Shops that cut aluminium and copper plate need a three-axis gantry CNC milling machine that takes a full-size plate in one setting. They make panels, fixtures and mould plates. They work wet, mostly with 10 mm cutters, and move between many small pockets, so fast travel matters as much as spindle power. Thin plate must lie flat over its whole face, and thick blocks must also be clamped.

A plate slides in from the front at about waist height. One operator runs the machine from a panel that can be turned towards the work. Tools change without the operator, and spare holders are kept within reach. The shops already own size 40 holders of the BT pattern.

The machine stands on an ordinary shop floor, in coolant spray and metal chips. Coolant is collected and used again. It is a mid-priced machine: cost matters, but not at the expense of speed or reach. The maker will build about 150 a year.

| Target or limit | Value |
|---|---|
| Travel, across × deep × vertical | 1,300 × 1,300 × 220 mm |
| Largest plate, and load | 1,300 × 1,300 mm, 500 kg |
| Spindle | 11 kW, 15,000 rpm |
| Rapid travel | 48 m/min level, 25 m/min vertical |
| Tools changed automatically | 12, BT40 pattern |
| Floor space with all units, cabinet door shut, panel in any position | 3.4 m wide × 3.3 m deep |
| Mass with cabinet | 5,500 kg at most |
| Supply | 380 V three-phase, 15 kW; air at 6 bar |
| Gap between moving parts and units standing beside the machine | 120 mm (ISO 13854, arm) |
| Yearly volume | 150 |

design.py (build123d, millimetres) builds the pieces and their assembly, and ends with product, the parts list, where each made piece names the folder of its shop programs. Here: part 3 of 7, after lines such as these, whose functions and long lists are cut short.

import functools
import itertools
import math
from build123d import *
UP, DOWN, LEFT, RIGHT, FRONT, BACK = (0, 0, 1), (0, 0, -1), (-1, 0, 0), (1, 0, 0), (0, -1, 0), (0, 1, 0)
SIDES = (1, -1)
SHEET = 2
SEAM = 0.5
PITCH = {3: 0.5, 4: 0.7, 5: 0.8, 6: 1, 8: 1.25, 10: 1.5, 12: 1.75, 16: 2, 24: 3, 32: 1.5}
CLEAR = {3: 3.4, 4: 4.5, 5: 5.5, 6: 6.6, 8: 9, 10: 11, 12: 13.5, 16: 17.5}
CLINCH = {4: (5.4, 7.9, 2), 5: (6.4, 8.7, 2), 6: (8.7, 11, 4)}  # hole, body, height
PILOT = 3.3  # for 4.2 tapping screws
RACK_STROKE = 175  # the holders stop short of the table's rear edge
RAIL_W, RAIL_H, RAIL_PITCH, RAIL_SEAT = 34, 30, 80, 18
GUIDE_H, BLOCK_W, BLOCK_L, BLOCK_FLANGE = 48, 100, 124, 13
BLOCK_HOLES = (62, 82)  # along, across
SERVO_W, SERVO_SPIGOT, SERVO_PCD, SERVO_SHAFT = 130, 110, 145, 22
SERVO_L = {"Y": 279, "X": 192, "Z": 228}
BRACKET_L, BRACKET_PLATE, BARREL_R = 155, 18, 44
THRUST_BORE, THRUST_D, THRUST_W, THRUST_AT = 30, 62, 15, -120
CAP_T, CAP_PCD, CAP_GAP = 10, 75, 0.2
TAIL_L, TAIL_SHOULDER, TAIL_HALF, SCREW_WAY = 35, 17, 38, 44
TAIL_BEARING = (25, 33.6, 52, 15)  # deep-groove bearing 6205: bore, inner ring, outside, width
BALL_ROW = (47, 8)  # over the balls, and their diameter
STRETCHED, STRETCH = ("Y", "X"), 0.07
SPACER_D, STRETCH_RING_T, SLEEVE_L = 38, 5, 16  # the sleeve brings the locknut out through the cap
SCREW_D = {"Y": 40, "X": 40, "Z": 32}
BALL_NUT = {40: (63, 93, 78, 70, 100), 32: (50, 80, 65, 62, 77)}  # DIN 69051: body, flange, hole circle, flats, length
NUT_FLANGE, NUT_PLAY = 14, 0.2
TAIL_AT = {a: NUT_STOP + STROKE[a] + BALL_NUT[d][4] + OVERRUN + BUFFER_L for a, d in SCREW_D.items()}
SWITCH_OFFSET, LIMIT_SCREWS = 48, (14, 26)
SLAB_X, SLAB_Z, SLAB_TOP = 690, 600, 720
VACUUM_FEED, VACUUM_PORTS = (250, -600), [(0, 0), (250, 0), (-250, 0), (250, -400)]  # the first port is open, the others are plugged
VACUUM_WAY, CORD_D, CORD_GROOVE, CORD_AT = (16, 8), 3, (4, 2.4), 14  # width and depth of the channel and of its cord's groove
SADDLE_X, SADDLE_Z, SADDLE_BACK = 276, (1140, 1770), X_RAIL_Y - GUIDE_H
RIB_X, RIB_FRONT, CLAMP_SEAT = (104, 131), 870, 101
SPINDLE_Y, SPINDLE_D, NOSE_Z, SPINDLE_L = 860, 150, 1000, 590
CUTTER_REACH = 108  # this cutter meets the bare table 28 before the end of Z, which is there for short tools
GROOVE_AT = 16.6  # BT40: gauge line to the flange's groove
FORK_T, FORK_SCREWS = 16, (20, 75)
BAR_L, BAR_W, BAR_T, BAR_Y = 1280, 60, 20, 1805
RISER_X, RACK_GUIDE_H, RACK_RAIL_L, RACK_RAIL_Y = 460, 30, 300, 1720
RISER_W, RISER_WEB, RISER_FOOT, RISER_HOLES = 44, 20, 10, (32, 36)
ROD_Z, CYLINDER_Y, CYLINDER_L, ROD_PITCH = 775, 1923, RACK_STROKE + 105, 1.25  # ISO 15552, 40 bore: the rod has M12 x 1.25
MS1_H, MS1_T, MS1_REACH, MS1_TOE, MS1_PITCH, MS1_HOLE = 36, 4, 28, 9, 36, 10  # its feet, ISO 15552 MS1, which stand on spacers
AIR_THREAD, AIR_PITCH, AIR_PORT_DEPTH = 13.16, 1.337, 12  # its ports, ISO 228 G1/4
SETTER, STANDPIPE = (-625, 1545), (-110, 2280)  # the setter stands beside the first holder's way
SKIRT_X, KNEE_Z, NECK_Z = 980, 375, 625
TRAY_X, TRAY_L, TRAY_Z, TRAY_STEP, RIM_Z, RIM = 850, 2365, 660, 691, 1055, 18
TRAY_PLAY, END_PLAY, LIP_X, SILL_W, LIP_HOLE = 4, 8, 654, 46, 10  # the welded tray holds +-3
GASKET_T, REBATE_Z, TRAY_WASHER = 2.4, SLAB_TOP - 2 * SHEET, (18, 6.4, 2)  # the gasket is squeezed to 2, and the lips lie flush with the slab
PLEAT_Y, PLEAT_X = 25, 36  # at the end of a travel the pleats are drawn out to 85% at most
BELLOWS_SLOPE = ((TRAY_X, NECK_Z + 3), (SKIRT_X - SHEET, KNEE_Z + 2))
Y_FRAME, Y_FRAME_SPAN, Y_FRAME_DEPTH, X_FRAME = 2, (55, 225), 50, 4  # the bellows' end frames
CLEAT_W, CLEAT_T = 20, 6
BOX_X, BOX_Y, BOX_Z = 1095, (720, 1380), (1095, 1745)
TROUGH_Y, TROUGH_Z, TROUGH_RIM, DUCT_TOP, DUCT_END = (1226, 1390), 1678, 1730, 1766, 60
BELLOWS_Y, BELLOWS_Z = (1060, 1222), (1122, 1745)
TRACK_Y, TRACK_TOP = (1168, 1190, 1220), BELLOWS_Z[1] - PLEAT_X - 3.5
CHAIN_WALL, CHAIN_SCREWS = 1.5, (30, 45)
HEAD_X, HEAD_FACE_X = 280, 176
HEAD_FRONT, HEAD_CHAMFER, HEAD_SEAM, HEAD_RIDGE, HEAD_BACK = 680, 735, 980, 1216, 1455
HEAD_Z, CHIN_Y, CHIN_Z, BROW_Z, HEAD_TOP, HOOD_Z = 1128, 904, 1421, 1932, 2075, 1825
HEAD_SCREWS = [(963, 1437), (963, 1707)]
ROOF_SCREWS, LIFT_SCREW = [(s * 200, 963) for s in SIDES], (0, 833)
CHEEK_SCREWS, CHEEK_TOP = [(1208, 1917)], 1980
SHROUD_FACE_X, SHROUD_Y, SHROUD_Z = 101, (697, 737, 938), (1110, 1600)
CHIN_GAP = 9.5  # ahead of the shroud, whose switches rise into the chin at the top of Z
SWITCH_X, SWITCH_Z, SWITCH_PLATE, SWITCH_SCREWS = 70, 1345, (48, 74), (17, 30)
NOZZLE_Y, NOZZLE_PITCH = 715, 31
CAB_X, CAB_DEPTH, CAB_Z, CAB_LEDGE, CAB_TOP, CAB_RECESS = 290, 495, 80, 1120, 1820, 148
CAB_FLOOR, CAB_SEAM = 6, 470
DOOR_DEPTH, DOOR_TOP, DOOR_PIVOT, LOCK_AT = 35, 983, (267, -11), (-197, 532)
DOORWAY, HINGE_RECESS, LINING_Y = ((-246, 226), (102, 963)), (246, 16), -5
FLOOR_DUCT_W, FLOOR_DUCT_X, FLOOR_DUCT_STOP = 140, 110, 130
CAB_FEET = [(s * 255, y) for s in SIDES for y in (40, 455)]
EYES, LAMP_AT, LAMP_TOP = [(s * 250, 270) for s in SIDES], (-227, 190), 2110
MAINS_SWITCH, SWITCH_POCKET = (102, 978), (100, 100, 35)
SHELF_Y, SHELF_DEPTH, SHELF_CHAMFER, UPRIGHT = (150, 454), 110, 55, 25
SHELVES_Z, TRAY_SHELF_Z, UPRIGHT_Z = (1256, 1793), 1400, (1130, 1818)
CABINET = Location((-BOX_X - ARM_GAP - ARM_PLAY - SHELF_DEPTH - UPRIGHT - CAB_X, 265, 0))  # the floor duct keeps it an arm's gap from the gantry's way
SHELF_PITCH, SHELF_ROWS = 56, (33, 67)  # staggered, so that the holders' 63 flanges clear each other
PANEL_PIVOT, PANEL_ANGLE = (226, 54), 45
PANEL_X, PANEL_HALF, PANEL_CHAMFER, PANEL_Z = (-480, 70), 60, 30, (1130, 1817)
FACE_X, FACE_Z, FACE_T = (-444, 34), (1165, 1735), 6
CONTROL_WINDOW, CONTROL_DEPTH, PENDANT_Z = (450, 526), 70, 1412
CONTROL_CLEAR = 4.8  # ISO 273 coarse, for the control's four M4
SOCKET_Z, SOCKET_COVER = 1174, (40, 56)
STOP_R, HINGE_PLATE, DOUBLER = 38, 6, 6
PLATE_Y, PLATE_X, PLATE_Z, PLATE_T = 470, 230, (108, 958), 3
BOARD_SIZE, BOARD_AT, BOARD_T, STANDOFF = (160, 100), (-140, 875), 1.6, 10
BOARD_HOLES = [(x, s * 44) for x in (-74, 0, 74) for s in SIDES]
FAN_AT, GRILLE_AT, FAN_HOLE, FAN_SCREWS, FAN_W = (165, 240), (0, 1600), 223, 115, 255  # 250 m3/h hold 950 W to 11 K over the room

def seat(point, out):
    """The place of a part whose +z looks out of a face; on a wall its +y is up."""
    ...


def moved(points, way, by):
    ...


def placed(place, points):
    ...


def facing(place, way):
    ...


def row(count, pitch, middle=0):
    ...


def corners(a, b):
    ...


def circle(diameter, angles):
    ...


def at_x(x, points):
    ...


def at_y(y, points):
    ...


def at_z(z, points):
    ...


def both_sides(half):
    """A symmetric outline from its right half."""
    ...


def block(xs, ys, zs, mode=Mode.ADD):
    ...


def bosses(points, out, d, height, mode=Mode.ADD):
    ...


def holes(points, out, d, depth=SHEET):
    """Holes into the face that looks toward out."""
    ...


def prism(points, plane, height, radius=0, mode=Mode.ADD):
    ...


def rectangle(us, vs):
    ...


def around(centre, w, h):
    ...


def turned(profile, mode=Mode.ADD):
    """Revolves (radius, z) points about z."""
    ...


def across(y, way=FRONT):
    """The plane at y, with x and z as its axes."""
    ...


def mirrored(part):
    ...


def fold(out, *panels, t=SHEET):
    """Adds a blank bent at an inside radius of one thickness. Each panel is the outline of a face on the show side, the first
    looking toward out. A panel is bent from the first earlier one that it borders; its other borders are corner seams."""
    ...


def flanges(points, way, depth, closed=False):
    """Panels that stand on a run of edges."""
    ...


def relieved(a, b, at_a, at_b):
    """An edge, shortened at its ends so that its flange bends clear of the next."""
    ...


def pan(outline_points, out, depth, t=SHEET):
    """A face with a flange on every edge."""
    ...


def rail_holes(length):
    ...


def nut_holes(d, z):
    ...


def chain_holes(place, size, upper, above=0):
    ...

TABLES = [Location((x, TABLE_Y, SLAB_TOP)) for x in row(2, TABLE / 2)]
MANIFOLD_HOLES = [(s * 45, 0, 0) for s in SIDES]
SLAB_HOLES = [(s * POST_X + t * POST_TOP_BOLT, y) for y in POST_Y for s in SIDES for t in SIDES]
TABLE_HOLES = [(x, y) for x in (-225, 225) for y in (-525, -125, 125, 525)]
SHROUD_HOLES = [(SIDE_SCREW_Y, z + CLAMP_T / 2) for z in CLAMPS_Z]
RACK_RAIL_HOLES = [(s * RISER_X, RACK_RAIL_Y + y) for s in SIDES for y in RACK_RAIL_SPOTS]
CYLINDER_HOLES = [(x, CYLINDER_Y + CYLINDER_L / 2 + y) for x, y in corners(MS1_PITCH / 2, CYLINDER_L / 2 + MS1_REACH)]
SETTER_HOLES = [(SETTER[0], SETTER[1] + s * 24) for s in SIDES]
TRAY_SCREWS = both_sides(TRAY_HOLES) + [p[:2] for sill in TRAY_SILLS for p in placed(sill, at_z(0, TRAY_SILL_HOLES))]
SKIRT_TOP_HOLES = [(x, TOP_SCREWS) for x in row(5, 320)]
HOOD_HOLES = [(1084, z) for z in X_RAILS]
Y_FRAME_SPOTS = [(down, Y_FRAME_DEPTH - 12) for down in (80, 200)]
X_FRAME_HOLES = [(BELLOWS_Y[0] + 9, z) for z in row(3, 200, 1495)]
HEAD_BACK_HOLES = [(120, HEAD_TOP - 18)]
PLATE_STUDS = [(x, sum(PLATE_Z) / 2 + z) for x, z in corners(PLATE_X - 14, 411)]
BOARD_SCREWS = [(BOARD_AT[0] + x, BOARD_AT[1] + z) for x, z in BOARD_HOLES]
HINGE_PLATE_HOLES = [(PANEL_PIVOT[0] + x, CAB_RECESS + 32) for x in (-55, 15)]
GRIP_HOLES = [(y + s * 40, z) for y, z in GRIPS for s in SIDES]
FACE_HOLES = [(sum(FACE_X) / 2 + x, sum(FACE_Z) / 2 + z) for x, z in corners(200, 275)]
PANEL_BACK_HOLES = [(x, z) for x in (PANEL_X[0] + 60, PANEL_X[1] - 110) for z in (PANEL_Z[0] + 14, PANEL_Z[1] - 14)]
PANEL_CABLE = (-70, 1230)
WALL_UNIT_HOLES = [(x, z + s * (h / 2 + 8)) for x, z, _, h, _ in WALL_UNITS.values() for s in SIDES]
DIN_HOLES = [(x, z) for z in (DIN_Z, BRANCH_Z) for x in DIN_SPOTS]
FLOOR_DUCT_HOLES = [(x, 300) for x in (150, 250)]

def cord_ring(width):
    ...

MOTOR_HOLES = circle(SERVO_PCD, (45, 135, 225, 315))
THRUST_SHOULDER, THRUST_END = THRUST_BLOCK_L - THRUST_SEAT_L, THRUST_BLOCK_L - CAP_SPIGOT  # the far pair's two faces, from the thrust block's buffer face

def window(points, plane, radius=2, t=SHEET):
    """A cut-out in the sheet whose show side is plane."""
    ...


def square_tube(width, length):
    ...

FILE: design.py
# ---------------------------------------------------------------- Head cover

ROOF_SLOPE = (HEAD_TOP - BROW_Z) / (HEAD_RIDGE - HEAD_FRONT)
ROOF_OUT = tuple(Vector(0, -ROOF_SLOPE, 1).normalized())
HOOD_X = HEAD_X - SHEET


def on_roof(x, y):
    return (x, y, BROW_Z + (y - HEAD_FRONT) * ROOF_SLOPE)


def roof_seat(x, y, depth=0):
    """The place of a part that looks out of the sloping roof, so deep under its show side."""
    return seat(on_roof(x, y), ROOF_OUT) * Pos(0, 0, -depth)


def on_chin(x, y):
    return (x, y, CHIN_Z - (y - HEAD_FRONT) * (CHIN_Z - HEAD_Z) / (CHIN_Y - HEAD_FRONT))


def make_head_front():
    """Face, chamfers, cheeks, roof and chin from one blank; the shroud passes through the chin. A screw plugs the thread for a lifting eye."""
    face, cheek, seam = (HEAD_FACE_X, HEAD_FRONT), (HEAD_X, HEAD_CHAMFER), HEAD_SEAM - SEAM
    opening = [(RIB_X[1] + 7, CHIN_Y), (RIB_X[1] + 7, SHROUD_Y[1] - 3), (SHROUD_FACE_X + 3, SHROUD_Y[0] - CHIN_GAP)]
    sides = []
    for s in SIDES:
        (fx, fy), (cx, cy) = (s * face[0], face[1]), (s * cheek[0], cheek[1])
        sides += [[on_chin(fx, fy), on_chin(cx, cy), on_roof(cx, cy), on_roof(fx, fy)],
                  [on_chin(cx, cy), on_chin(cx, CHIN_Y), (cx, seam, HEAD_Z), on_roof(cx, seam), on_roof(cx, cy)]]
    with BuildPart() as part:
        fold(FRONT, at_y(HEAD_FRONT, rectangle(row(2, 2 * HEAD_FACE_X), (CHIN_Z, BROW_Z))), *sides,
             [on_roof(*p) for p in both_sides([face, cheek, (HEAD_X, seam)])],
             [on_chin(*p) for p in both_sides([face, cheek, (HEAD_X, CHIN_Y), *opening])])
        for s in SIDES:
            holes(at_x(s * HEAD_X, HEAD_SCREWS), (s, 0, 0), CLEAR[5])
        holes([on_roof(*p) for p in ROOF_SCREWS], ROOF_OUT, CLEAR[5])
        holes([on_roof(*LIFT_SCREW)], ROOF_OUT, CLINCH[6][0])
    return part.part


def make_head_roof():
    """Its rear lip takes the head's back, and is cut away where the chain enters."""
    back, x, screw = HEAD_BACK - SHEET, HOOD_X - SHEET - 1, HEAD_BACK_HOLES[0]
    section = [on_roof(-HOOD_X, HEAD_SEAM), on_roof(-HOOD_X, HEAD_RIDGE), (-HOOD_X, back, HEAD_TOP)]
    lip = [(x, HEAD_TOP), (x, HEAD_TOP - 13), (screw[0] + 20, HEAD_TOP - 13), (screw[0] + 20, screw[1] - 12)]
    with BuildPart() as part:
        fold(UP, *flanges(section, RIGHT, 2 * HOOD_X), at_y(back, both_sides(lip)))
        holes(at_y(back, both_sides(HEAD_BACK_HOLES)), BACK, CLINCH[5][0])
    return part.part


def make_roof_tongue():
    """Welded under the roof's front edge."""
    under = lambda points: moved([on_roof(*p) for p in points], ROOF_OUT, -SHEET)
    with BuildPart() as part:
        fold(UP, under(rectangle(row(2, 2 * (HOOD_X - 10)), row(2, 64, HEAD_SEAM))))
        holes(under(ROOF_SCREWS), ROOF_OUT, CLINCH[5][0])
    return part.part


def head_side(eaves):
    """Behind the bellows only a strip runs on under the roof, down to eaves."""
    back, top, seam = HEAD_BACK - SHEET, HEAD_TOP - SHEET, BELLOWS_Y[1] + 1
    under_roof = lambda y: on_roof(0, y)[2] - SHEET * math.hypot(1, ROOF_SLOPE)
    ridge = HEAD_RIDGE + (top - under_roof(HEAD_RIDGE)) / ROOF_SLOPE
    tongue = HEAD_SCREWS[0][0] - 18
    edge = [(tongue, HEAD_Z), (SADDLE_BACK - 2, HEAD_Z), (SADDLE_BACK - 2, TRACK_TOP + 3), (seam, TRACK_TOP + 3), (seam, eaves), (back, eaves),
            (back, top), (ridge, top), (tongue, under_roof(tongue))]
    with BuildPart() as part:
        fold(RIGHT, at_x(HOOD_X, edge))
        holes(at_x(HOOD_X, HOOD_HOLES), RIGHT, CLEAR[6])
        holes(at_x(HOOD_X, CHEEK_SCREWS), RIGHT, CLEAR[5])
        holes(at_x(HOOD_X, HEAD_SCREWS + X_FRAME_HOLES), RIGHT, CLINCH[5][0])
    return part.part


def make_right_head_side():
    return head_side(HEAD_TOP - 13)  # the chain enters below


def make_left_head_side():
    return mirrored(head_side(CHEEK_TOP))


def make_head_back():
    """Back, floor and two cheeks over the chain's trough; the cheeks slide in between the head's sides."""
    x, y, notch = HOOD_X - SHEET, BELLOWS_Y[1], HOOD_X - 4 * SHEET
    back = [(x, HOOD_Z), (x, CHEEK_TOP), (notch, CHEEK_TOP), (notch, CHEEK_TOP + 4), (HOOD_X, CHEEK_TOP + 4), (HOOD_X, HEAD_TOP)]
    with BuildPart() as part:
        fold(BACK, at_y(HEAD_BACK, both_sides(back)), at_z(HOOD_Z, rectangle(row(2, 2 * x), (y, HEAD_BACK))),
             *[at_x(s * x, rectangle((CHEEK_SCREWS[0][0] - 12, HEAD_BACK), (HOOD_Z, CHEEK_TOP))) for s in SIDES],
             at_y(y, rectangle(row(2, 2 * (x - 3)), (DUCT_TOP + 6, HOOD_Z))))
        holes(at_y(HEAD_BACK, both_sides(HEAD_BACK_HOLES)), BACK, CLEAR[5])
        for s in SIDES:
            holes(at_x(s * x, CHEEK_SCREWS), (s, 0, 0), CLINCH[5][0])
    return part.part


SWITCHES = [(s * SWITCH_X, SWITCH_Z) for s in SIDES]
SWITCH_HOLES = [(x + u, z + v) for x, z in SWITCHES for u, v in corners(*SWITCH_SCREWS)]
NOZZLES = [(x, NOZZLE_Y, SHROUD_Z[0]) for x in row(3, NOZZLE_PITCH)]


def make_shroud():
    x, (front, chamfer, back), (low, high) = RIB_X[1] + SHEET, SHROUD_Y, SHROUD_Z
    half = [(SHROUD_FACE_X, front), (x, chamfer), (x, back)]
    with BuildPart() as part:
        fold(FRONT, at_y(front, rectangle(row(2, 2 * SHROUD_FACE_X), SHROUD_Z)),
             *[panel for s in SIDES for panel in flanges([(s * u, v, low) for u, v in half], UP, high - low)],
             at_z(low, both_sides([*half[:2], (x, SPINDLE_Y - SPINDLE_D / 2 - 5)])))
        holes(at_y(front, SWITCHES), FRONT, 28)
        holes(at_y(front, SWITCH_HOLES), FRONT, 2.3)
        holes(NOZZLES, DOWN, 12.5)
        for s in SIDES:
            holes(at_x(s * x, SHROUD_HOLES), (s, 0, 0), CLEAR[5])
    return part.part


def switch_plate():
    with BuildPart() as part:
        prism(around((0, 0), *SWITCH_PLATE), Plane.XY, SHEET, 3)
        holes(at_z(SHEET, corners(*SWITCH_SCREWS)), UP, CLEAR[3])
    return part.part


def make_button_plate():
    """For the 19 mm tool-release button."""
    with BuildPart() as part:
        add(switch_plate())
        holes([(0, 0, SHEET)], UP, 19.2)
    return part.part


def make_rocker_plate():
    """For the air-blast rocker switch."""
    with BuildPart() as part:
        add(switch_plate())
        window(around((0, 0), 19.2, 13), Plane.XY.offset(SHEET), 0)
    return part.part


# ---------------------------------------------------------------- Cabinet

CAB_WIDTH = row(2, 2 * CAB_X)
BAY = [(CAB_X - DOOR_DEPTH, -DOOR_DEPTH), (CAB_X, 0)]
DOOR_Z = CAB_Z + 1.6  # on a nylon washer
HARNESS_HOLE, HARNESS_WINDOW, HARNESS_CORNER = (0, 300), (170, 130), 20
MAINS_ENTRY, PANEL_FEED = (100, CAB_DEPTH, 1030), (40, CAB_RECESS, PANEL_CABLE[1])
EARTH_STUD, DOOR_STUD = (170, CAB_DEPTH, 1030), (170, -18, DOOR_TOP)
LOCK_WINDOW, LOCK_HOLES = (36, 120), [(LOCK_AT[0], LOCK_AT[1] + s * 69) for s in SIDES]


def cut_vent(place):
    holes(placed(place, [(0, 0, 0)]), facing(place, UP), FAN_HOLE)
    holes(placed(place, at_z(0, corners(FAN_SCREWS, FAN_SCREWS))), facing(place, UP), PILOT)


def make_cabinet_shell():
    """The back; its two flanges meet the sides in a seam."""
    zs = (CAB_Z, CAB_TOP - SHEET)
    with BuildPart() as part:
        fold(BACK, at_y(CAB_DEPTH, rectangle(CAB_WIDTH, zs)), *[at_x(x, rectangle((CAB_SEAM, CAB_DEPTH), zs)) for x in CAB_WIDTH])
        holes([*at_y(CAB_DEPTH, PLATE_STUDS), EARTH_STUD], BACK, 6)
        holes([MAINS_ENTRY], BACK, 32.5)
        cut_vent(VENTS[1])
    return part.part


def cabinet_side(s):
    front, top = CAB_RECESS + SHEET, CAB_TOP - SHEET
    fold((s, 0, 0), at_x(s * CAB_X, [(0, CAB_Z), (CAB_SEAM, CAB_Z), (CAB_SEAM, top), (front + 3, top), (front, top - 3), (front, CAB_LEDGE - SHEET), (0, CAB_LEDGE - SHEET)]))


def make_right_cabinet_side():
    with BuildPart() as part:
        cabinet_side(1)
        window(around(MAINS_SWITCH, *SWITCH_POCKET[:2]), Plane.YZ.offset(CAB_X))
        holes(at_x(CAB_X, GRIP_HOLES), RIGHT, CLEAR[4])
    return part.part


def make_left_cabinet_side():
    with BuildPart() as part:
        cabinet_side(-1)
        cut_vent(VENTS[0])
    return part.part


VENTS = [seat((-CAB_X, *FAN_AT), LEFT), seat((GRILLE_AT[0], CAB_DEPTH, GRILLE_AT[1]), BACK)]


def make_cabinet_roof():
    """Top, upper front and the ledge on which the panel turns."""
    section = [(CAB_DEPTH, CAB_TOP), (CAB_RECESS, CAB_TOP), (CAB_RECESS, CAB_LEDGE), (0, CAB_LEDGE)]
    with BuildPart() as part:
        fold(UP, *flanges(at_x(-CAB_X, section), RIGHT, 2 * CAB_X))
        holes(at_z(CAB_TOP, EYES), UP, CLEAR[12])
        holes([(*LAMP_AT, CAB_TOP)], UP, 16.5)
        holes(at_z(CAB_TOP, HINGE_PLATE_HOLES), UP, CLINCH[6][0])
        holes([(*PANEL_PIVOT, CAB_LEDGE)], UP, 10.2)
        holes([PANEL_FEED], FRONT, 40)
    return part.part


def make_cabinet_floor():
    with BuildPart() as part:
        fold(UP, at_z(CAB_Z, both_sides([*BAY, (CAB_X, CAB_DEPTH)])), t=CAB_FLOOR)
        window(around(HARNESS_HOLE, *HARNESS_WINDOW), Plane.XY.offset(CAB_Z), HARNESS_CORNER, CAB_FLOOR)
        holes(at_z(CAB_Z, CAB_FEET), UP, CLEAR[12], CAB_FLOOR)
        holes([(*DOOR_PIVOT, CAB_Z)], UP, 6, CAB_FLOOR)
        holes(at_z(CAB_Z, FLOOR_DUCT_HOLES), UP, CLEAR[6], CAB_FLOOR)
    return part.part


def bay(low, high, back):
    """The chamfered front that door and brow share, closed above and below."""
    half, chamfer = ([BAY[0], (CAB_X + y, y)] for y in (back, back - 1.5))
    with BuildPart() as part:
        fold(FRONT, at_y(-DOOR_DEPTH, rectangle(row(2, 2 * BAY[0][0]), (low, high))),
             *[flanges([(s * x, y, low) for x, y in chamfer], UP, high - low)[0] for s in SIDES], at_z(low, both_sides(half)), at_z(high, both_sides(half)))
    return part.part


def make_cabinet_brow():
    with BuildPart() as part:
        add(bay(DOOR_TOP + 2, CAB_LEDGE, 0))
        holes([(*DOOR_PIVOT, DOOR_TOP + 2)], DOWN, CLINCH[5][0])
    return part.part

def make_cabinet_door():
    with BuildPart() as part:
        add(bay(DOOR_Z, DOOR_TOP, -3))
        holes([(*DOOR_PIVOT, DOOR_Z)], DOWN, 6.2)
        holes([(*DOOR_PIVOT, DOOR_TOP)], UP, 5.2)
        holes([DOOR_STUD], UP, 6)
        window(around(LOCK_AT, *LOCK_WINDOW), across(-DOOR_DEPTH))
        holes(at_y(-DOOR_DEPTH, LOCK_HOLES), FRONT, CLEAR[4])
    return part.part


def make_door_frame():
    """Welded tight into the cabinet's front, for the gasket and the lock's cam. It steps back where the door's edge swings in."""
    (step, back), wall, top = HINGE_RECESS, CAB_X - SHEET, DOOR_TOP + 2
    with BuildPart() as part:
        fold(FRONT, *flanges(at_z(CAB_Z, [(-wall, 0), (step, 0), (step, back), (wall, back)]), UP, top - CAB_Z),
             at_z(top, rectangle((step + 2 * SHEET + 1, wall), (0, back))))
        window(rectangle(*DOORWAY), across(0), 6)
    return part.part


def make_door_lining():
    """Welded in between the door's flanges."""
    with BuildPart() as part:
        fold(BACK, at_y(LINING_Y, rectangle(row(2, 2 * (CAB_X - 10)), (DOOR_Z + SHEET, DOOR_TOP - SHEET))))
        prism(rectangle(*DOORWAY), across(LINING_Y), SHEET, 6, Mode.SUBTRACT)
    return part.part


def make_floor_duct():
    """Covers the cables between cabinet and bed, and butts against the side skirt."""
    end, ys, top = -SKIRT_X - CABINET.position.X, row(2, FLOOR_DUCT_W, HARNESS_HOLE[1]), CAB_Z - CAB_FLOOR
    with BuildPart() as part:
        fold(UP, at_z(top, rectangle((FLOOR_DUCT_X, end - SHEET), ys)), *[at_y(y, rectangle((FLOOR_DUCT_X, end - 10), (0, top))) for y in ys],
             at_x(end - SHEET, rectangle((ys[0] + 10, ys[1] - 10), (top, FLOOR_DUCT_STOP))))
        holes(at_z(top, FLOOR_DUCT_HOLES), UP, CLINCH[6][0])
    return part.part


def make_switch_pocket():
    """Sinks the main switch into the cabinet's side."""
    x = CAB_X - SHEET - SWITCH_POCKET[2]
    with BuildPart() as part:
        pan(at_x(x, around(MAINS_SWITCH, *(v + 2 * SHEET for v in SWITCH_POCKET[:2]))), LEFT, SWITCH_POCKET[2])
        holes([(x, *MAINS_SWITCH)], LEFT, 22.5)
    return part.part


def make_mounting_plate():
    with BuildPart() as part:
        fold(FRONT, at_y(PLATE_Y, rectangle(row(2, 2 * PLATE_X), PLATE_Z)), t=PLATE_T)
        holes(at_y(PLATE_Y, PLATE_STUDS), FRONT, CLEAR[6], PLATE_T)
        holes(at_y(PLATE_Y, WALL_UNIT_HOLES + DIN_HOLES), FRONT, 5, PLATE_T)
        holes(at_y(PLATE_Y, BOARD_SCREWS), FRONT, 4.2, PLATE_T)
    return part.part


def make_shelf_upright():
    length = UPRIGHT_Z[1] - UPRIGHT_Z[0]
    with BuildPart() as part:
        add(square_tube(UPRIGHT, length))
        holes([(UPRIGHT / 2, 0, z) for z in row(13, 50, length / 2)], RIGHT, 9)
    return part.part


def shelf(at_wall, at_chamfer, at_rim):
    """A deck with five skirts that grow toward the uprights."""
    half, x = (SHELF_Y[1] - SHELF_Y[0]) / 2, SHELF_DEPTH
    right = [(0, half, at_wall), (x - SHELF_CHAMFER, half, at_chamfer), (x, half - SHELF_CHAMFER, at_rim)]
    edge = right + [(u, -v, h) for u, v, h in right[::-1]]
    hems = [relieved(a, b, 3, 3) if k % 2 else (a, b) for k, (a, b) in enumerate(zip(edge, edge[1:]))]
    with BuildPart() as part:
        fold(UP, [(u, v, 0) for u, v, _ in edge], *[[(u, v, 0), (p, q, 0), (p, q, -k), (u, v, -h)] for (u, v, h), (p, q, k) in hems])
    return part.part


def make_tool_shelf():
    """Holds five spare BT40 holders."""
    with BuildPart() as part:
        add(shelf(124, 88, 57))
        holes([(SHELF_ROWS[k % 2], y, 0) for k, y in enumerate(row(5, SHELF_PITCH))], UP, 45)
    return part.part


def make_tray_shelf():
    return shelf(70, 52, 35)


def make_panel_box():
    (left, right), (low, high), c, y = PANEL_X, PANEL_Z, PANEL_CHAMFER, PANEL_HALF
    runs = [[(right - c, -y), (right, c - y), (right, y)], [(left + c, -y), (left, c - y), (left, y)]]
    plan = runs[0] + runs[1][::-1]
    with BuildPart() as part:
        fold(FRONT, at_y(-y, rectangle((left + c, right - c), PANEL_Z)), *[panel for run in runs for panel in flanges(at_z(low, run), UP, high - low)],
             at_z(low, plan), at_z(high, plan), *[at_y(y, rectangle((left + c, right - c), zs)) for zs in ((low, low + 25), (high - 25, high))])
        window(around((sum(FACE_X) / 2, sum(FACE_Z) / 2), *CONTROL_WINDOW), across(-y))
        holes(at_y(-y, FACE_HOLES), FRONT, CONTROL_CLEAR)
        holes(at_y(y, PANEL_BACK_HOLES), BACK, CLINCH[5][0])
        holes([(0, 0, low)], DOWN, 10.2)
        holes([(0, 0, high)], UP, 10.2)
        holes([(-STOP_R, 0, high)], UP, CLEAR[6])
        holes(at_x(left, PENDANT_HOLES), LEFT, CLEAR[4])
        holes([(left, 0, SOCKET_Z)], LEFT, 24)
        holes(placed(SOCKET, SOCKET_HOLES), LEFT, 2.3)
    return part.part


PENDANT_HOLES = [(0, PENDANT_Z + s * 12) for s in SIDES]
SOCKET, SOCKET_HOLES = seat((PANEL_X[0], 0, SOCKET_Z), LEFT), [(0, s * 21, 0) for s in SIDES]


def make_socket_cover():
    """Shuts the hole for a hand pendant's socket."""
    with BuildPart() as part:
        prism(around((0, 0), *SOCKET_COVER), Plane.XY, SHEET, 3)
        holes(SOCKET_HOLES, DOWN, CLEAR[3])
    return part.part


def make_panel_back():
    with BuildPart() as part:
        fold(BACK, at_y(PANEL_HALF + SHEET, rectangle((PANEL_X[0] + SHEET, PANEL_X[1] - SHEET), PANEL_Z)))
        holes(at_y(PANEL_HALF + SHEET, PANEL_BACK_HOLES), BACK, CLEAR[5])
        holes(at_y(PANEL_HALF + SHEET, [PANEL_CABLE]), BACK, 40)
    return part.part


def make_panel_hinge():
    """The panel's upper bearing; a screw's head runs in the slot and ends its swing."""
    back = CAB_RECESS + 48 - PANEL_PIVOT[1]
    with BuildPart() as part:
        prism([(-75, back), (-75, -25), (-40, -60), (15, -60), (32, -43), (32, back)], Plane.XY, HINGE_PLATE, 6)
        with BuildSketch():
            with BuildLine() as swing:
                CenterArc((0, 0), STOP_R, 180, 2 * PANEL_ANGLE)
            SlotArc(swing.wire(), 10.4)
        extrude(amount=HINGE_PLATE, mode=Mode.SUBTRACT)
        holes([(0, 0, HINGE_PLATE)], UP, 10.2, HINGE_PLATE)
        holes([(x - PANEL_PIVOT[0], y - PANEL_PIVOT[1], HINGE_PLATE) for x, y in HINGE_PLATE_HOLES], UP, CLEAR[6], HINGE_PLATE)
    return part.part


def make_stop_plate():
    """Welded under the panel's top."""
    with BuildPart() as part:
        prism(rectangle((-STOP_R - 22, 22), row(2, 70)), Plane.XY, DOUBLER, 4)
        holes([(0, 0, DOUBLER)], UP, 10.2, DOUBLER)
        holes([(-STOP_R, 0, DOUBLER)], UP, 6, DOUBLER)
    return part.part


def make_eye_plate():
    """Leads an eye bolt's pull into the cabinet's side wall."""
    side = 2 * (CAB_X - SHEET - EYES[0][0])
    with BuildPart() as part:
        prism(around((0, 0), side, side), Plane.XY, DOUBLER, 4)
        holes([(0, 0, DOUBLER)], UP, CLEAR[12], DOUBLER)
    return part.part


def make_relay_board():
    """Six relays: Z brake, pump, drawbar, air blast, rack and grease."""
    with BuildPart() as part:
        prism(around((0, 0), *BOARD_SIZE), Plane.XY, BOARD_T)
        holes(at_z(BOARD_T, BOARD_HOLES), UP, 3.2, BOARD_T)
    return part.part


# ---------------------------------------------------------------- Standard parts

CAP_HEADS = {4: (7, 3), 5: (8.5, 4), 6: (10, 5), 8: (13, 6), 10: (16, 8), 12: (18, 10), 16: (24, 14)}  # diameter, key
ROUND_HEADS = {2.9: (5.5, 2.4), 3: (5.7, 1.65), 4: (7.6, 2.2), 4.2: (8, 3.5), 5: (9.5, 2.75), 6: (10.5, 3.3), 10: (17.5, 5.5)}  # diameter, height
NUTS = {5: (8, 4.7), 6: (10, 5.2), 10: (16, 8.4), 12: (18, 10.8), 16: (24, 14.8), 24: (36, 21.5)}  # across flats, height
BOLT_HEAD = 15


def rod(d, start, end, mode=Mode.ADD):
    bosses([(0, 0, min(start, end))], UP, d, abs(end - start), mode)


def hexagon(flats, start, end, mode=Mode.ADD):
    prism(circle(flats / math.cos(math.pi / 6), range(0, 360, 60)), Plane.XY.offset(start), end - start, mode=mode)


def ring(d, bore, start, end):
    with BuildPart() as part:
        rod(d, start, end)
        rod(bore, start, end, Mode.SUBTRACT)
    return part.part


def cap_screw(m, length):
    head, key = CAP_HEADS[m]
    with BuildPart() as part:
        turned([(0, -length), (m / 2, -length), (m / 2, 0), (head / 2, 0), (head / 2, 0.9 * m), (head / 2 - 0.1 * m, m), (0, m)])
        hexagon(key, 0.45 * m, m, Mode.SUBTRACT)
    return part.part


def button_screw(m, length):
    head, height = ROUND_HEADS[m]
    with BuildPart() as part:
        turned([(0, -length), (m / 2, -length), (m / 2, 0), (head / 2, 0), (head / 2, 0.15 * height), (0.42 * head, 0.55 * height), (0.22 * head, height), (0, height)])
        hexagon(0.6 * m, 0.4 * height, height, Mode.SUBTRACT)
    return part.part


def hexagon_bolt(m, length):
    with BuildPart() as part:
        rod(m, -length, 0)
        hexagon(NUTS[m][0], 0, BOLT_HEAD)
    return part.part


def nut(m, height=0):
    with BuildPart() as part:
        hexagon(NUTS[m][0], 0, height or NUTS[m][1])
        rod(m, 0, 30, Mode.SUBTRACT)
    return part.part


def stop_nut(m):
    with BuildPart() as part:
        add(nut(m))
        add(ring(1.5 * m, m, 0, NUTS[m][1] + 0.3 * m))
    return part.part


def set_screw(m, length):
    with BuildPart() as part:
        rod(m, -length, 0)
        hexagon(m / 2, -m / 2, 0, Mode.SUBTRACT)
    return part.part


def clinch_nut(m):
    hole, body, height = CLINCH[m]
    with BuildPart() as part:
        turned([(m / 2, -0.9), (hole / 2, -0.9), (hole / 2, 0), (body / 2, 0), (body / 2, height), (m / 2, height)])
    return part.part


def pin(d, length):
    with BuildPart() as part:
        rod(d, 0, length)
    return part.part


NORMS = {"ISO4762": cap_screw, "ISO7380": button_screw, "TAPPING": button_screw, "ISO4017": hexagon_bolt, "ISO4032": nut, "ISO7040": stop_nut, "ISO4026": set_screw,
         "ISO4035": lambda m: nut(m, m / 2), "CLINCH": clinch_nut, "STUD": pin, "ISO2338": pin,
         "STANDOFF": lambda m, length: ring(4.2, m, 0, length), "NYLON": lambda m: ring(2 * m, m + 0.4, 0, 1.6)}


@functools.cache
def standard_part(label):
    norm, size = label.split()
    return NORMS[norm](*map(float, size.lstrip("M").split("x")))


def threads(points, out, m, depth, pitch=0, male=False):
    """The threads of a bought part, going into the face that looks toward out."""
    return [{"male": male, "d": m, "pitch": pitch or PITCH[m], "from": list(p), "to": list(q)} for p, q in zip(points, moved(points, out, -depth))]


# ---------------------------------------------------------------- Bought: guides and drives

RACK_RAIL, RACK_RAIL_SEAT, RACK_BLOCK_L = (20, 17.5), 9, 77
COUPLING_D, COUPLING_Z, STUB_D, STUB_END, KEY_W = 58, (-94.5, -25.5), 20, -62, 6
HUB_L, HUB_BORE_L, HUB_SLIT, HUB_SEAT = 24.5, 33.5, 1.5, 8
HUB_SCREWS = [(-19, HUB_SEAT, z) for z in (COUPLING_Z[0] + HUB_L / 2, COUPLING_Z[1] - HUB_L / 2)]
HUB_THREADS = moved(HUB_SCREWS, FRONT, HUB_SEAT + HUB_SLIT / 2)
LOCKNUT_L, COLLAR_D = 20, 36
SERVO_FLANGE, PLUG_X, PLUG_Y = 12, -92, 17
PLUGS = {a: [(PLUG_X, PLUG_Y, length - 92), (PLUG_X, -PLUG_Y, length - 50)] for a, length in SERVO_L.items()}  # mouths for power and encoder
LIMIT_TAIL = 10
X_BELLOWS_SPAN = (HOOD_X, BOX_X - SHEET - CLEAT_T)


def rail_section(w, h, play=0):
    half = [(0.5, 0), (0.5, 0.2), (0.35, 0.37), (0.35, 0.55), (0.5, 0.72), (0.5, 0.87), (0.38, 1)]
    return both_sides([(u * w + play, v * (h + play)) for u, v in half])


def guide_rail(w, h, length, spots, m, floor):
    with BuildPart() as part:
        prism(rail_section(w, h), across(length / 2), length)
        holes([(0, y, h) for y in spots], UP, m + 1, h)
        holes([(0, y, h) for y in spots], UP, CAP_HEADS[m][0] + 1, h - floor)
    return part.part


def roller_rail(length):
    return guide_rail(RAIL_W, RAIL_H, length, rail_holes(length), 8, RAIL_SEAT)


def roller_block():
    with BuildPart() as part:
        block(row(2, 66), row(2, BLOCK_L), (6.5, GUIDE_H - 3))
        block(row(2, 68), row(2, 79), (6.5, GUIDE_H))
        block(row(2, BLOCK_W), row(2, 79), (GUIDE_H - BLOCK_FLANGE, GUIDE_H))
        prism(rail_section(RAIL_W, RAIL_H, 0.04), across(BLOCK_L / 2), BLOCK_L, mode=Mode.SUBTRACT)
        holes(BLOCK_THREADS, UP, 10, BLOCK_FLANGE)
    return part.part


BLOCK_THREADS = at_z(GUIDE_H, corners(BLOCK_HOLES[1] / 2, BLOCK_HOLES[0] / 2))
RACK_BLOCK_THREADS = at_z(RACK_GUIDE_H, corners(*(v / 2 for v in RISER_HOLES)))


def rack_block():
    with BuildPart() as part:
        block(row(2, RISER_W), row(2, RACK_BLOCK_L), (4.6, RACK_GUIDE_H))
        prism(rail_section(*RACK_RAIL, 0.04), across(RACK_BLOCK_L / 2), RACK_BLOCK_L, mode=Mode.SUBTRACT)
        holes(RACK_BLOCK_THREADS, UP, 5, 8)
    return part.part


def key(shaft, start, end, over=2.5, play=0, mode=Mode.ADD):
    block((0, shaft / 2 + over), row(2, KEY_W + play), (start, end), mode)


def servo_case(axis):
    length = SERVO_L[axis]
    with BuildPart() as part:
        prism(around((0, 0), SERVO_W, SERVO_W), Plane.XY, SERVO_FLANGE, 8)
        prism(circle(SERVO_W / math.cos(math.pi / 8), [22.5 + 45 * k for k in range(8)]), Plane.XY, length - 42)
        turned([(0, -5), (SERVO_SPIGOT / 2, -5), (SERVO_SPIGOT / 2, 0), (48, 0), (48, length - 4), (44, length), (0, length)])
        for x, y, z in PLUGS[axis]:
            block((x, -40), row(2, 24, y), (z + 18, z + 42))
            bosses([(x, y, z)], UP, 26, 43)
        rod(25.1, -5, length - 50, Mode.SUBTRACT)
        rod(71, 24, length - 74, Mode.SUBTRACT)
        holes(at_z(SERVO_FLANGE, MOTOR_HOLES), UP, CLEAR[8], SERVO_FLANGE)
    return part.part


def servo_rotor(axis):
    with BuildPart() as part:
        rod(SERVO_SHAFT, -57, 0)
        rod(25, -5, SERVO_L[axis] - 50.1)
        rod(70, 24.1, SERVO_L[axis] - 75)
        key(SERVO_SHAFT, -55, -30)
    return part.part


def disc_coupling():
    """Each hub is slit, and a screw draws it tight on its shaft."""
    low, high = COUPLING_Z
    with BuildPart() as part:
        rod(34, low, high)
        for start, end in ((low, low + HUB_L), (low + HUB_L + 3, high - HUB_L - 3), (high - HUB_L, high)):
            rod(COUPLING_D, start, end)
        for shaft, start, end in ((STUB_D, low, low + HUB_BORE_L), (SERVO_SHAFT, high - HUB_BORE_L, high)):
            rod(shaft, start, end, Mode.SUBTRACT)
            key(shaft, start, end, 2.8, 0.02, Mode.SUBTRACT)
        for _, _, z in HUB_SCREWS:
            block((-30, 0), row(2, HUB_SLIT), row(2, HUB_L + 3, z), Mode.SUBTRACT)
        holes(HUB_SCREWS, FRONT, 10.5, 20)
        holes(HUB_SCREWS, BACK, CLEAR[6], HUB_SEAT)
        holes(HUB_THREADS, BACK, 6, 25)
    return part.part


def far_journal(axis):
    """Its collar's diameter and its own, and where it starts and ends."""
    if axis in STRETCHED:
        collar, bore, shoulder, nut = COLLAR_D, THRUST_BORE, THRUST_SHOULDER - STRETCH_RING_T, THRUST_END + SLEEVE_L
    else:
        collar, bore, shoulder, nut = 32, TAIL_BEARING[0], TAIL_SHOULDER, TAIL_SHOULDER + TAIL_BEARING[3]
    return collar, bore, -TAIL_AT[axis] - shoulder, -TAIL_AT[axis] - nut - LOCKNUT_L - 2


def ball_screw(axis):
    """With its ends machined for the bearings, and a key for the coupling."""
    tail, collar = -TAIL_AT[axis], THRUST_AT - 2 * THRUST_W
    far_collar, journal, shoulder, end = far_journal(axis)
    with BuildPart() as part:
        rod(STUB_D, THRUST_AT, STUB_END)
        key(STUB_D, COUPLING_Z[0] + 2, STUB_END - 2)
        rod(THRUST_BORE, collar, THRUST_AT + LOCKNUT_L + 2)
        rod(COLLAR_D, -BRACKET_L - CAP_T, collar)
        rod(SCREW_D[axis], tail, -BRACKET_L - CAP_T)
        rod(far_collar, shoulder, tail)
        rod(journal, end, tail)
    return part.part


def screw_threads(axis):
    _, journal, _, end = far_journal(axis)
    return [*threads([(0, 0, THRUST_AT + LOCKNUT_L + 2)], UP, THRUST_BORE, LOCKNUT_L + 4, 1.5, True),
            *threads([(0, 0, end)], DOWN, journal, LOCKNUT_L + 4, 1.5, True)]


def ball_nut(d):
    body, flange, _, flats, length = BALL_NUT[d]
    with BuildPart() as part:
        rod(flange, -NUT_FLANGE, 0)
        block((-flange, flange), row(2, flats), (-NUT_FLANGE, 0), Mode.INTERSECT)
        rod(body, 0, length - NUT_FLANGE)
        rod(d + 0.1, -NUT_FLANGE, length, Mode.SUBTRACT)
        holes(nut_holes(d, 0), UP, CLEAR[8], NUT_FLANGE)
    return part.part


def tail_inner_ring():
    bore, land, _, width = TAIL_BEARING
    with BuildPart() as part:
        rod(land, 0, width)
        rod(BALL_ROW[0], *row(2, BALL_ROW[1], width / 2))
        rod(bore, 0, width, Mode.SUBTRACT)
    return part.part


def tail_outer_ring():
    _, land, outside, width = TAIL_BEARING
    with BuildPart() as part:
        rod(outside, 0, width)
        rod(land + 0.1, 0, width, Mode.SUBTRACT)
        rod(BALL_ROW[0] + 0.1, *row(2, BALL_ROW[1] + 0.1, width / 2), Mode.SUBTRACT)
    return part.part


def shaft_locknut(m):
    with BuildPart() as part:
        turned([(m / 2, 0), (m / 2 + 4, 0), (m / 2 + 4, 4), (m / 2 + 7.5, 4), (m / 2 + 7.5, LOCKNUT_L), (m / 2, LOCKNUT_L)])
        with Locations((0, 0, LOCKNUT_L)), PolarLocations(m / 2 + 7.5, 4):
            Box(4, 5, 2 * LOCKNUT_L, mode=Mode.SUBTRACT)
    return part.part


def limit_switch():
    with BuildPart() as part:
        block((-9, 9), (-9, 9), (0, 19.5))
        block((-32, 0), (-9, 9), (0, LIMIT_TAIL))
        holes([(-x, 0, LIMIT_TAIL) for x in LIMIT_SCREWS], UP, CLEAR[4], LIMIT_TAIL)
    return part.part


SENSOR_PORTS, GREASE_PORTS = [(x, 0) for x in row(4, 14)], [(x, y) for y in row(2, 14) for x in row(5, 14)]


def distributor(ports):
    """A bar with ports for grease or for sensor plugs."""
    with BuildPart() as part:
        block((-55, 55), (-14, 14), (0, 18))
        bosses(at_z(18, ports), UP, 10, 8)
        holes(moved(MANIFOLD_HOLES, UP, 18), UP, CLEAR[5], 18)
    return part.part


def cable_chain(size):
    """A closed chain that bends about the origin; both runs point to -x, and their end links are open on top."""
    width, height, radius, *runs = size
    links = [-75 + 30 * k for k in range(6)]

    def side(r):
        return [(-runs[0], -r), *circle(2 * r / math.cos(math.radians(15)), links), (-runs[1], r)]

    outer, inner = radius + height / 2, radius - height / 2
    with BuildPart() as part:
        prism(side(outer) + side(inner)[::-1], across(width / 2), width)
        for run, z in zip(runs, (-radius, radius)):
            with Locations(*[(-x, 0, z) for x in range(height // 2, run - height, height)]):
                Box(2, width + 1.6, height + 1.6 * (z > 0))  # the links' seams
        prism(side(outer - CHAIN_WALL) + side(inner + CHAIN_WALL)[::-1], across(width / 2 - CHAIN_WALL), width - 2 * CHAIN_WALL, mode=Mode.SUBTRACT)
        for upper, (run, z) in enumerate(zip(runs, (-radius, radius))):
            block((-run, 2 * CHAIN_SCREWS[0] - run), row(2, width - 2 * CHAIN_WALL), (z, z + height / 2), Mode.SUBTRACT)
            holes(chain_holes(Location(), size, upper), DOWN, CLEAR[6], CHAIN_WALL)
            with Locations(*[(-run, y, z - height / 2) for y in row(7, LANE)]):
                Box(24, 5, 2 * CHAIN_WALL, mode=Mode.SUBTRACT)  # a comb, to which the cables are tied
    return part.part


def zigzag(start, end, pleats, valley, peak):
    return [(start + (end - start) * k / (2 * pleats), (valley, peak)[k % 2]) for k in range(2 * pleats + 1)]


def y_bellows(length):
    """Pleats stand across the slope: x runs down it, z looks out. The steel end frames reach in under the pleats for their screws."""
    slope, fabric = math.dist(*BELLOWS_SLOPE), 1.5
    pleats = zigzag(Y_FRAME, length - Y_FRAME, round(length / 23), fabric - PLEAT_Y, 0)
    with BuildPart() as part:
        prism(pleats + [(y, z - fabric) for y, z in pleats[::-1]], Plane.YZ, slope)
        for ys in ((0, Y_FRAME), (length - Y_FRAME, length)):
            block((0, slope), ys, (-PLEAT_Y, 0))
            block(Y_FRAME_SPAN, ys, (-Y_FRAME_DEPTH, 0))
            holes([(down, ys[0], -deep) for down, deep in Y_FRAME_SPOTS], FRONT, CLEAR[5], Y_FRAME)
    return part.part


def x_bellows(side):
    """Covers front, top and lower edge of the beam, from the head to an end box. Its steel end frames are screwed on inside the first fold."""
    fabric, frame, (front, back), (low, high) = 1.5, X_FRAME, BELLOWS_Y, BELLOWS_Z
    start, end = X_BELLOWS_SPAN

    def section(x, face, top, bottom, wall):
        edge = [(back, top), (face, top), (face, bottom), (front + 80, bottom)]
        inside = [(front + 80, bottom + wall[1]), (face + wall[0], bottom + wall[1]), (face + wall[0], top - wall[1]), (back, top - wall[1])]
        return Wire.make_polygon(at_x(side * x, edge + inside))

    folds = [section(x, front + PLEAT_X - d, high - d, low + d, (fabric, fabric)) for x, d in zigzag(start + frame, end - frame, 21, 0, PLEAT_X)]
    with BuildPart() as part:
        add(Solid.make_loft(folds, ruled=True))
        for x in (start, end - frame):
            add(Solid.extrude(Face(section(x, front, high, low, (PLEAT_X + 3, PLEAT_X + 3))), Vector(side * frame, 0, 0)))
        holes(at_x(side * start, HOOD_HOLES), (-side, 0, 0), 12, frame - 0.3)
        for x in (start, end - frame):
            holes(at_x(side * x, X_FRAME_HOLES), (-side, 0, 0), CLEAR[5], frame)
    return part.part


# ---------------------------------------------------------------- Bought: slab, spindle and tool rack

SLAB_SEAT, SLAB_SINK, SLAB_WASHER = SLAB_TOP - 66, 42, (40, 17, 6)  # DIN 7349: 70 MPa on the stone
VACUUM_BORES = [p[:2] for table in TABLES for p in placed(table, [(*VACUUM_FEED, 0)])]
PLATE_SCREWS = [p[:2] for table in TABLES for p in placed(table, at_z(0, TABLE_HOLES))]
SLAB_INSERTS = [(at_z(SLAB_TOP, PLATE_SCREWS), UP, 8), (at_z(SLAB_TOP, CYLINDER_HOLES), UP, 8), (at_z(REBATE_Z, TRAY_SCREWS), UP, 6),
                (at_z(SLAB_TOP, RACK_RAIL_HOLES + SETTER_HOLES), UP, 5), (at_y(SHEET, SKIRT_TOP_HOLES), FRONT, 6),
                (at_y(TRAY_L - SHEET, SKIRT_TOP_HOLES), BACK, 6), (at_z(SLAB_Z, VACUUM_BORES), DOWN, 16), (at_z(SLAB_TOP, [STANDPIPE]), UP, 32)]
INSERT_DEPTH = 18
TAPER = [(22.225, 0), (12.7, 65.4)]  # NBT40, the BT40 without drive slots: drawn in with 7 kN, its 7:24 taper carries 50 N m at any angle
PULL_STUD = [(8.5, 65.4), (8.5, 71), (5, 74), (5, 90), (7.5, 92.5), (7.5, 100)]
TOOL_FLANGE = [(31.5, -27), (31.5, -GROOVE_AT - 5), (26.5, -GROOVE_AT - 2), (26.5, -GROOVE_AT + 2), (31.5, -GROOVE_AT + 5), (31.5, -2)]
SPINDLE_PORTS = {"power": (0, -48), "sensors": (0, 48), "oil in": (-46, -20), "oil out": (-46, 20), "drawbar": (46, -20), "air seal": (46, 20)}
SPINDLE_TOP = NOSE_Z + SPINDLE_L
FOOT_SHEET, PISTON_L, ROD_END = 6, 30, 24
JOINT_L, JOINT_STUD, JOINT_SOCKET, ROD_NUT = 50, 20, 16, 6
AIR_PORTS = [(0, 27, z) for z in (20, CYLINDER_L - 20)]
THROTTLE_STUD, THROTTLE_REACH, THROTTLE_HOSE_Z = 8, 24, 13


def slab_plan(x, end):
    return rectangle(row(2, 2 * x), (SHEET + end, TRAY_L - SHEET - end))


def granite_slab():
    """Its upper part stands back from the tray's walls, and has a rebate all round for gasket and lips."""
    x = SLAB_X - TRAY_PLAY
    with BuildPart() as part:
        prism(slab_plan(x, 0), Plane.XY.offset(SLAB_Z), TRAY_STEP - TRAY_PLAY - SLAB_Z)
        prism(slab_plan(x, END_PLAY), Plane.XY.offset(SLAB_Z), REBATE_Z - SLAB_Z)
        prism(slab_plan(LIP_X - TRAY_PLAY, SILL_W + TRAY_PLAY), Plane.XY.offset(REBATE_Z), SLAB_TOP - REBATE_Z)
        holes(at_z(SLAB_TOP, SLAB_HOLES), UP, CLEAR[16], SLAB_TOP - SLAB_Z)
        holes(at_z(SLAB_TOP, SLAB_HOLES), UP, SLAB_SINK, SLAB_TOP - SLAB_SEAT)
        holes(at_z(SLAB_TOP, VACUUM_BORES), UP, VACUUM_WAY[0], SLAB_TOP - SLAB_Z)
        holes(at_z(SLAB_TOP, [STANDPIPE]), UP, 24, SLAB_TOP - SLAB_Z)
        for points, out, m in SLAB_INSERTS:
            holes(points, out, m, INSERT_DEPTH)
    return part.part


def tray_gasket():
    with BuildPart() as part:
        prism(slab_plan(SLAB_X - TRAY_PLAY, END_PLAY), Plane.XY, GASKET_T)
        prism(slab_plan(LIP_X, SILL_W), Plane.XY, GASKET_T, mode=Mode.SUBTRACT)
        holes(at_z(GASKET_T, TRAY_SCREWS), UP, CLEAR[6], GASKET_T)
    return part.part


def tray_sealant():
    """Fills the slot between the tray's lips and the slab, flush with both."""
    with BuildPart() as part:
        prism(slab_plan(LIP_X, SILL_W), Plane.XY, SLAB_TOP - REBATE_Z)
        prism(slab_plan(LIP_X - TRAY_PLAY, SILL_W + TRAY_PLAY), Plane.XY, SLAB_TOP - REBATE_Z, mode=Mode.SUBTRACT)
    return part.part


def slab_plug():
    """Set in sealant over a slab bolt, so that no coolant runs down into the bed."""
    with BuildPart() as part:
        rod(SLAB_SINK - 0.1, -15, 0)
    return part.part


def channel_seal():
    """Round cord, spliced to a ring; drawn square"""
    with BuildPart() as part:
        extrude(cord_ring(math.pi * CORD_D / 4), CORD_D, dir=UP)
    return part.part


def port_strainer():
    """Its gauze stays undrawn"""
    return ring(12, 9, -12, 0)


def spindle_case():
    r, top = SPINDLE_D / 2, SPINDLE_L - 25
    with BuildPart() as part:
        turned([(34.1, 6), (46, 6), (46, 18), (66, 20), (r, 30), (r, 440), (r - 2, 441), (r - 2, 443), (r, 444), (r, top - 3), (r - 3, top),
                (0, top), (0, 420), (20.05, 420), (20.05, 390), (45, 390), (45, 130), (34.1, 130)])
        bosses(at_z(20, circle(112, range(0, 360, 45))), DOWN, 10, 6)
        for name, (x, y) in SPINDLE_PORTS.items():
            bosses([(x, y, top)], UP, 34 if name == "power" else 18, SPINDLE_L - top)
            holes([(x, y, SPINDLE_L)], UP, 14 if name == "power" else 10, 10)
    return part.part


def spindle_shaft():
    """The drawbar's sprung gripper closes behind the head of the pull stud."""
    socket = [*TAPER, (9, TAPER[1][1]), (9, 84), (6.8, 87), (6.8, 91.8), (7.6, 92.6), (7.6, 102), (0, 102)]
    with BuildPart() as part:
        turned([*socket, (0, 419.9), (20, 419.9), (20, 389), (44.5, 389), (44.5, 130.1), (34, 130.1), (34, 0)])
    return part.part


def tool_holder():
    """With pull stud, SK16 collet nut and a 10 mm cutter."""
    with BuildPart() as part:
        turned([(0, -CUTTER_REACH), (5, -CUTTER_REACH), (5, -76), (16, -76), (19, -72), (19, -52), (17, -52), (17, -30), (20, -27),
                *TOOL_FLANGE, (TAPER[0][0], -2), *TAPER, *PULL_STUD, (0, PULL_STUD[-1][1])])
    return part.part


def tool_fork():
    """Its jaws spring over the holder's groove."""
    flange = [(r + 0.1, z + GROOVE_AT) for r, z in TOOL_FLANGE]
    with BuildPart() as part:
        prism(both_sides([(36, -24), (44, -14), (44, 30), (32, 55), (32, 92)]), Plane.XY.offset(-FORK_T / 2), FORK_T, 3)
        turned([(0, flange[0][1]), *flange, (0, flange[-1][1])], Mode.SUBTRACT)
        prism(both_sides([(r - 0.6, z) for r, z in flange]), Plane.XZ, 40, mode=Mode.SUBTRACT)
        block((-3, 3), (0, 52), (-FORK_T, FORK_T), Mode.SUBTRACT)
        holes([(s * FORK_SCREWS[0], FORK_SCREWS[1], FORK_T / 2) for s in SIDES], UP, CLEAR[6], FORK_T)
    return part.part


def air_cylinder():
    """z runs from its front face to the rear; it stands on two feet, with a reed switch at each end of the barrel."""
    foot = -MS1_H
    with BuildPart() as part:
        prism(around((0, 0), 50, 50), Plane.XY, CYLINDER_L, 6)
        for z in (0, CYLINDER_L - 40):
            block((-27, 27), (-27, 27), (z, z + 40))
        holes(AIR_PORTS, BACK, AIR_THREAD, AIR_PORT_DEPTH)
        for s, z in zip(SIDES, (CYLINDER_L, 0)):
            block((-27, 27), (foot, -12), (z, z + s * MS1_T))
            block((-27, 27), (foot, foot + MS1_T), (z, z + s * (MS1_REACH + MS1_TOE)))
        for z in (55, CYLINDER_L - 55):
            block((25, 31), (-4, 4), (z - 12, z + 12))
        rod(16.05, 0, 50, Mode.SUBTRACT)
        rod(40, 40, 40 + RACK_STROKE + PISTON_L, Mode.SUBTRACT)
        holes([(x, foot, y - CYLINDER_Y) for x, y in CYLINDER_HOLES], FRONT, MS1_HOLE, MS1_T)
    return part.part

def rack_throttle():
    """An elbow whose needle meters the air that leaves the cylinder, and so sets the rack's speed."""
    with BuildPart() as part:
        rod(AIR_THREAD, -THROTTLE_STUD, 0)
        rod(18, 0, 21)
        hexagon(15, 21, 26)
        rod(8, 26, 36)
        bosses([(0, 0, THROTTLE_HOSE_Z)], LEFT, 13, THROTTLE_REACH)
        rod(6, -THROTTLE_STUD, THROTTLE_HOSE_Z + 3, Mode.SUBTRACT)
        bosses([(0, 0, THROTTLE_HOSE_Z)], LEFT, 4, THROTTLE_REACH, Mode.SUBTRACT)
    return part.part


JOINT_Y = BAR_Y + BAR_W / 2
ROD_SHOULDER = JOINT_Y + JOINT_L + ROD_END - JOINT_SOCKET - CYLINDER_Y


def rod_joint():
    """Takes up 1 mm of offset and 5 degrees between rod and guides; its ball stays undrawn."""
    with BuildPart() as part:
        rod(12, -JOINT_STUD, 0)
        hexagon(17, 0, JOINT_L)
        rod(30, 7, JOINT_L - JOINT_SOCKET)
        holes([(0, 0, JOINT_L)], UP, 12, JOINT_SOCKET + 3)
    return part.part


def piston_rod():
    with BuildPart() as part:
        rod(12, ROD_SHOULDER - ROD_END, 0)
        rod(16, ROD_SHOULDER, 50 + RACK_STROKE)
        rod(39.95, 40 + RACK_STROKE, 40 + RACK_STROKE + PISTON_L)
    return part.part


def tool_setter():
    with BuildPart() as part:
        block((-15, 15), (-32, 32), (0, FOOT_SHEET))
        turned([(0, 0), (15, 0), (15, 30), (9, 34), (9, 42), (10, 42), (10, 48), (0, 48)])
        holes([(0, y - SETTER[1], FOOT_SHEET) for _, y in SETTER_HOLES], UP, CLEAR[5], FOOT_SHEET)
    return part.part


# ---------------------------------------------------------------- Bought: fittings

HINGE_W, LEAF_T, KNUCKLE = 66, 3, 10
FITTING_THREAD, BUTTON_THREAD = 16, 19
SERVICE_UNITS = {"pump": (150, 120, 130), "regulator": (110, 110, 75), "dump": (60, 110, 65), "valves": (150, 110, 55)}
PUMP_FLANGE = 8
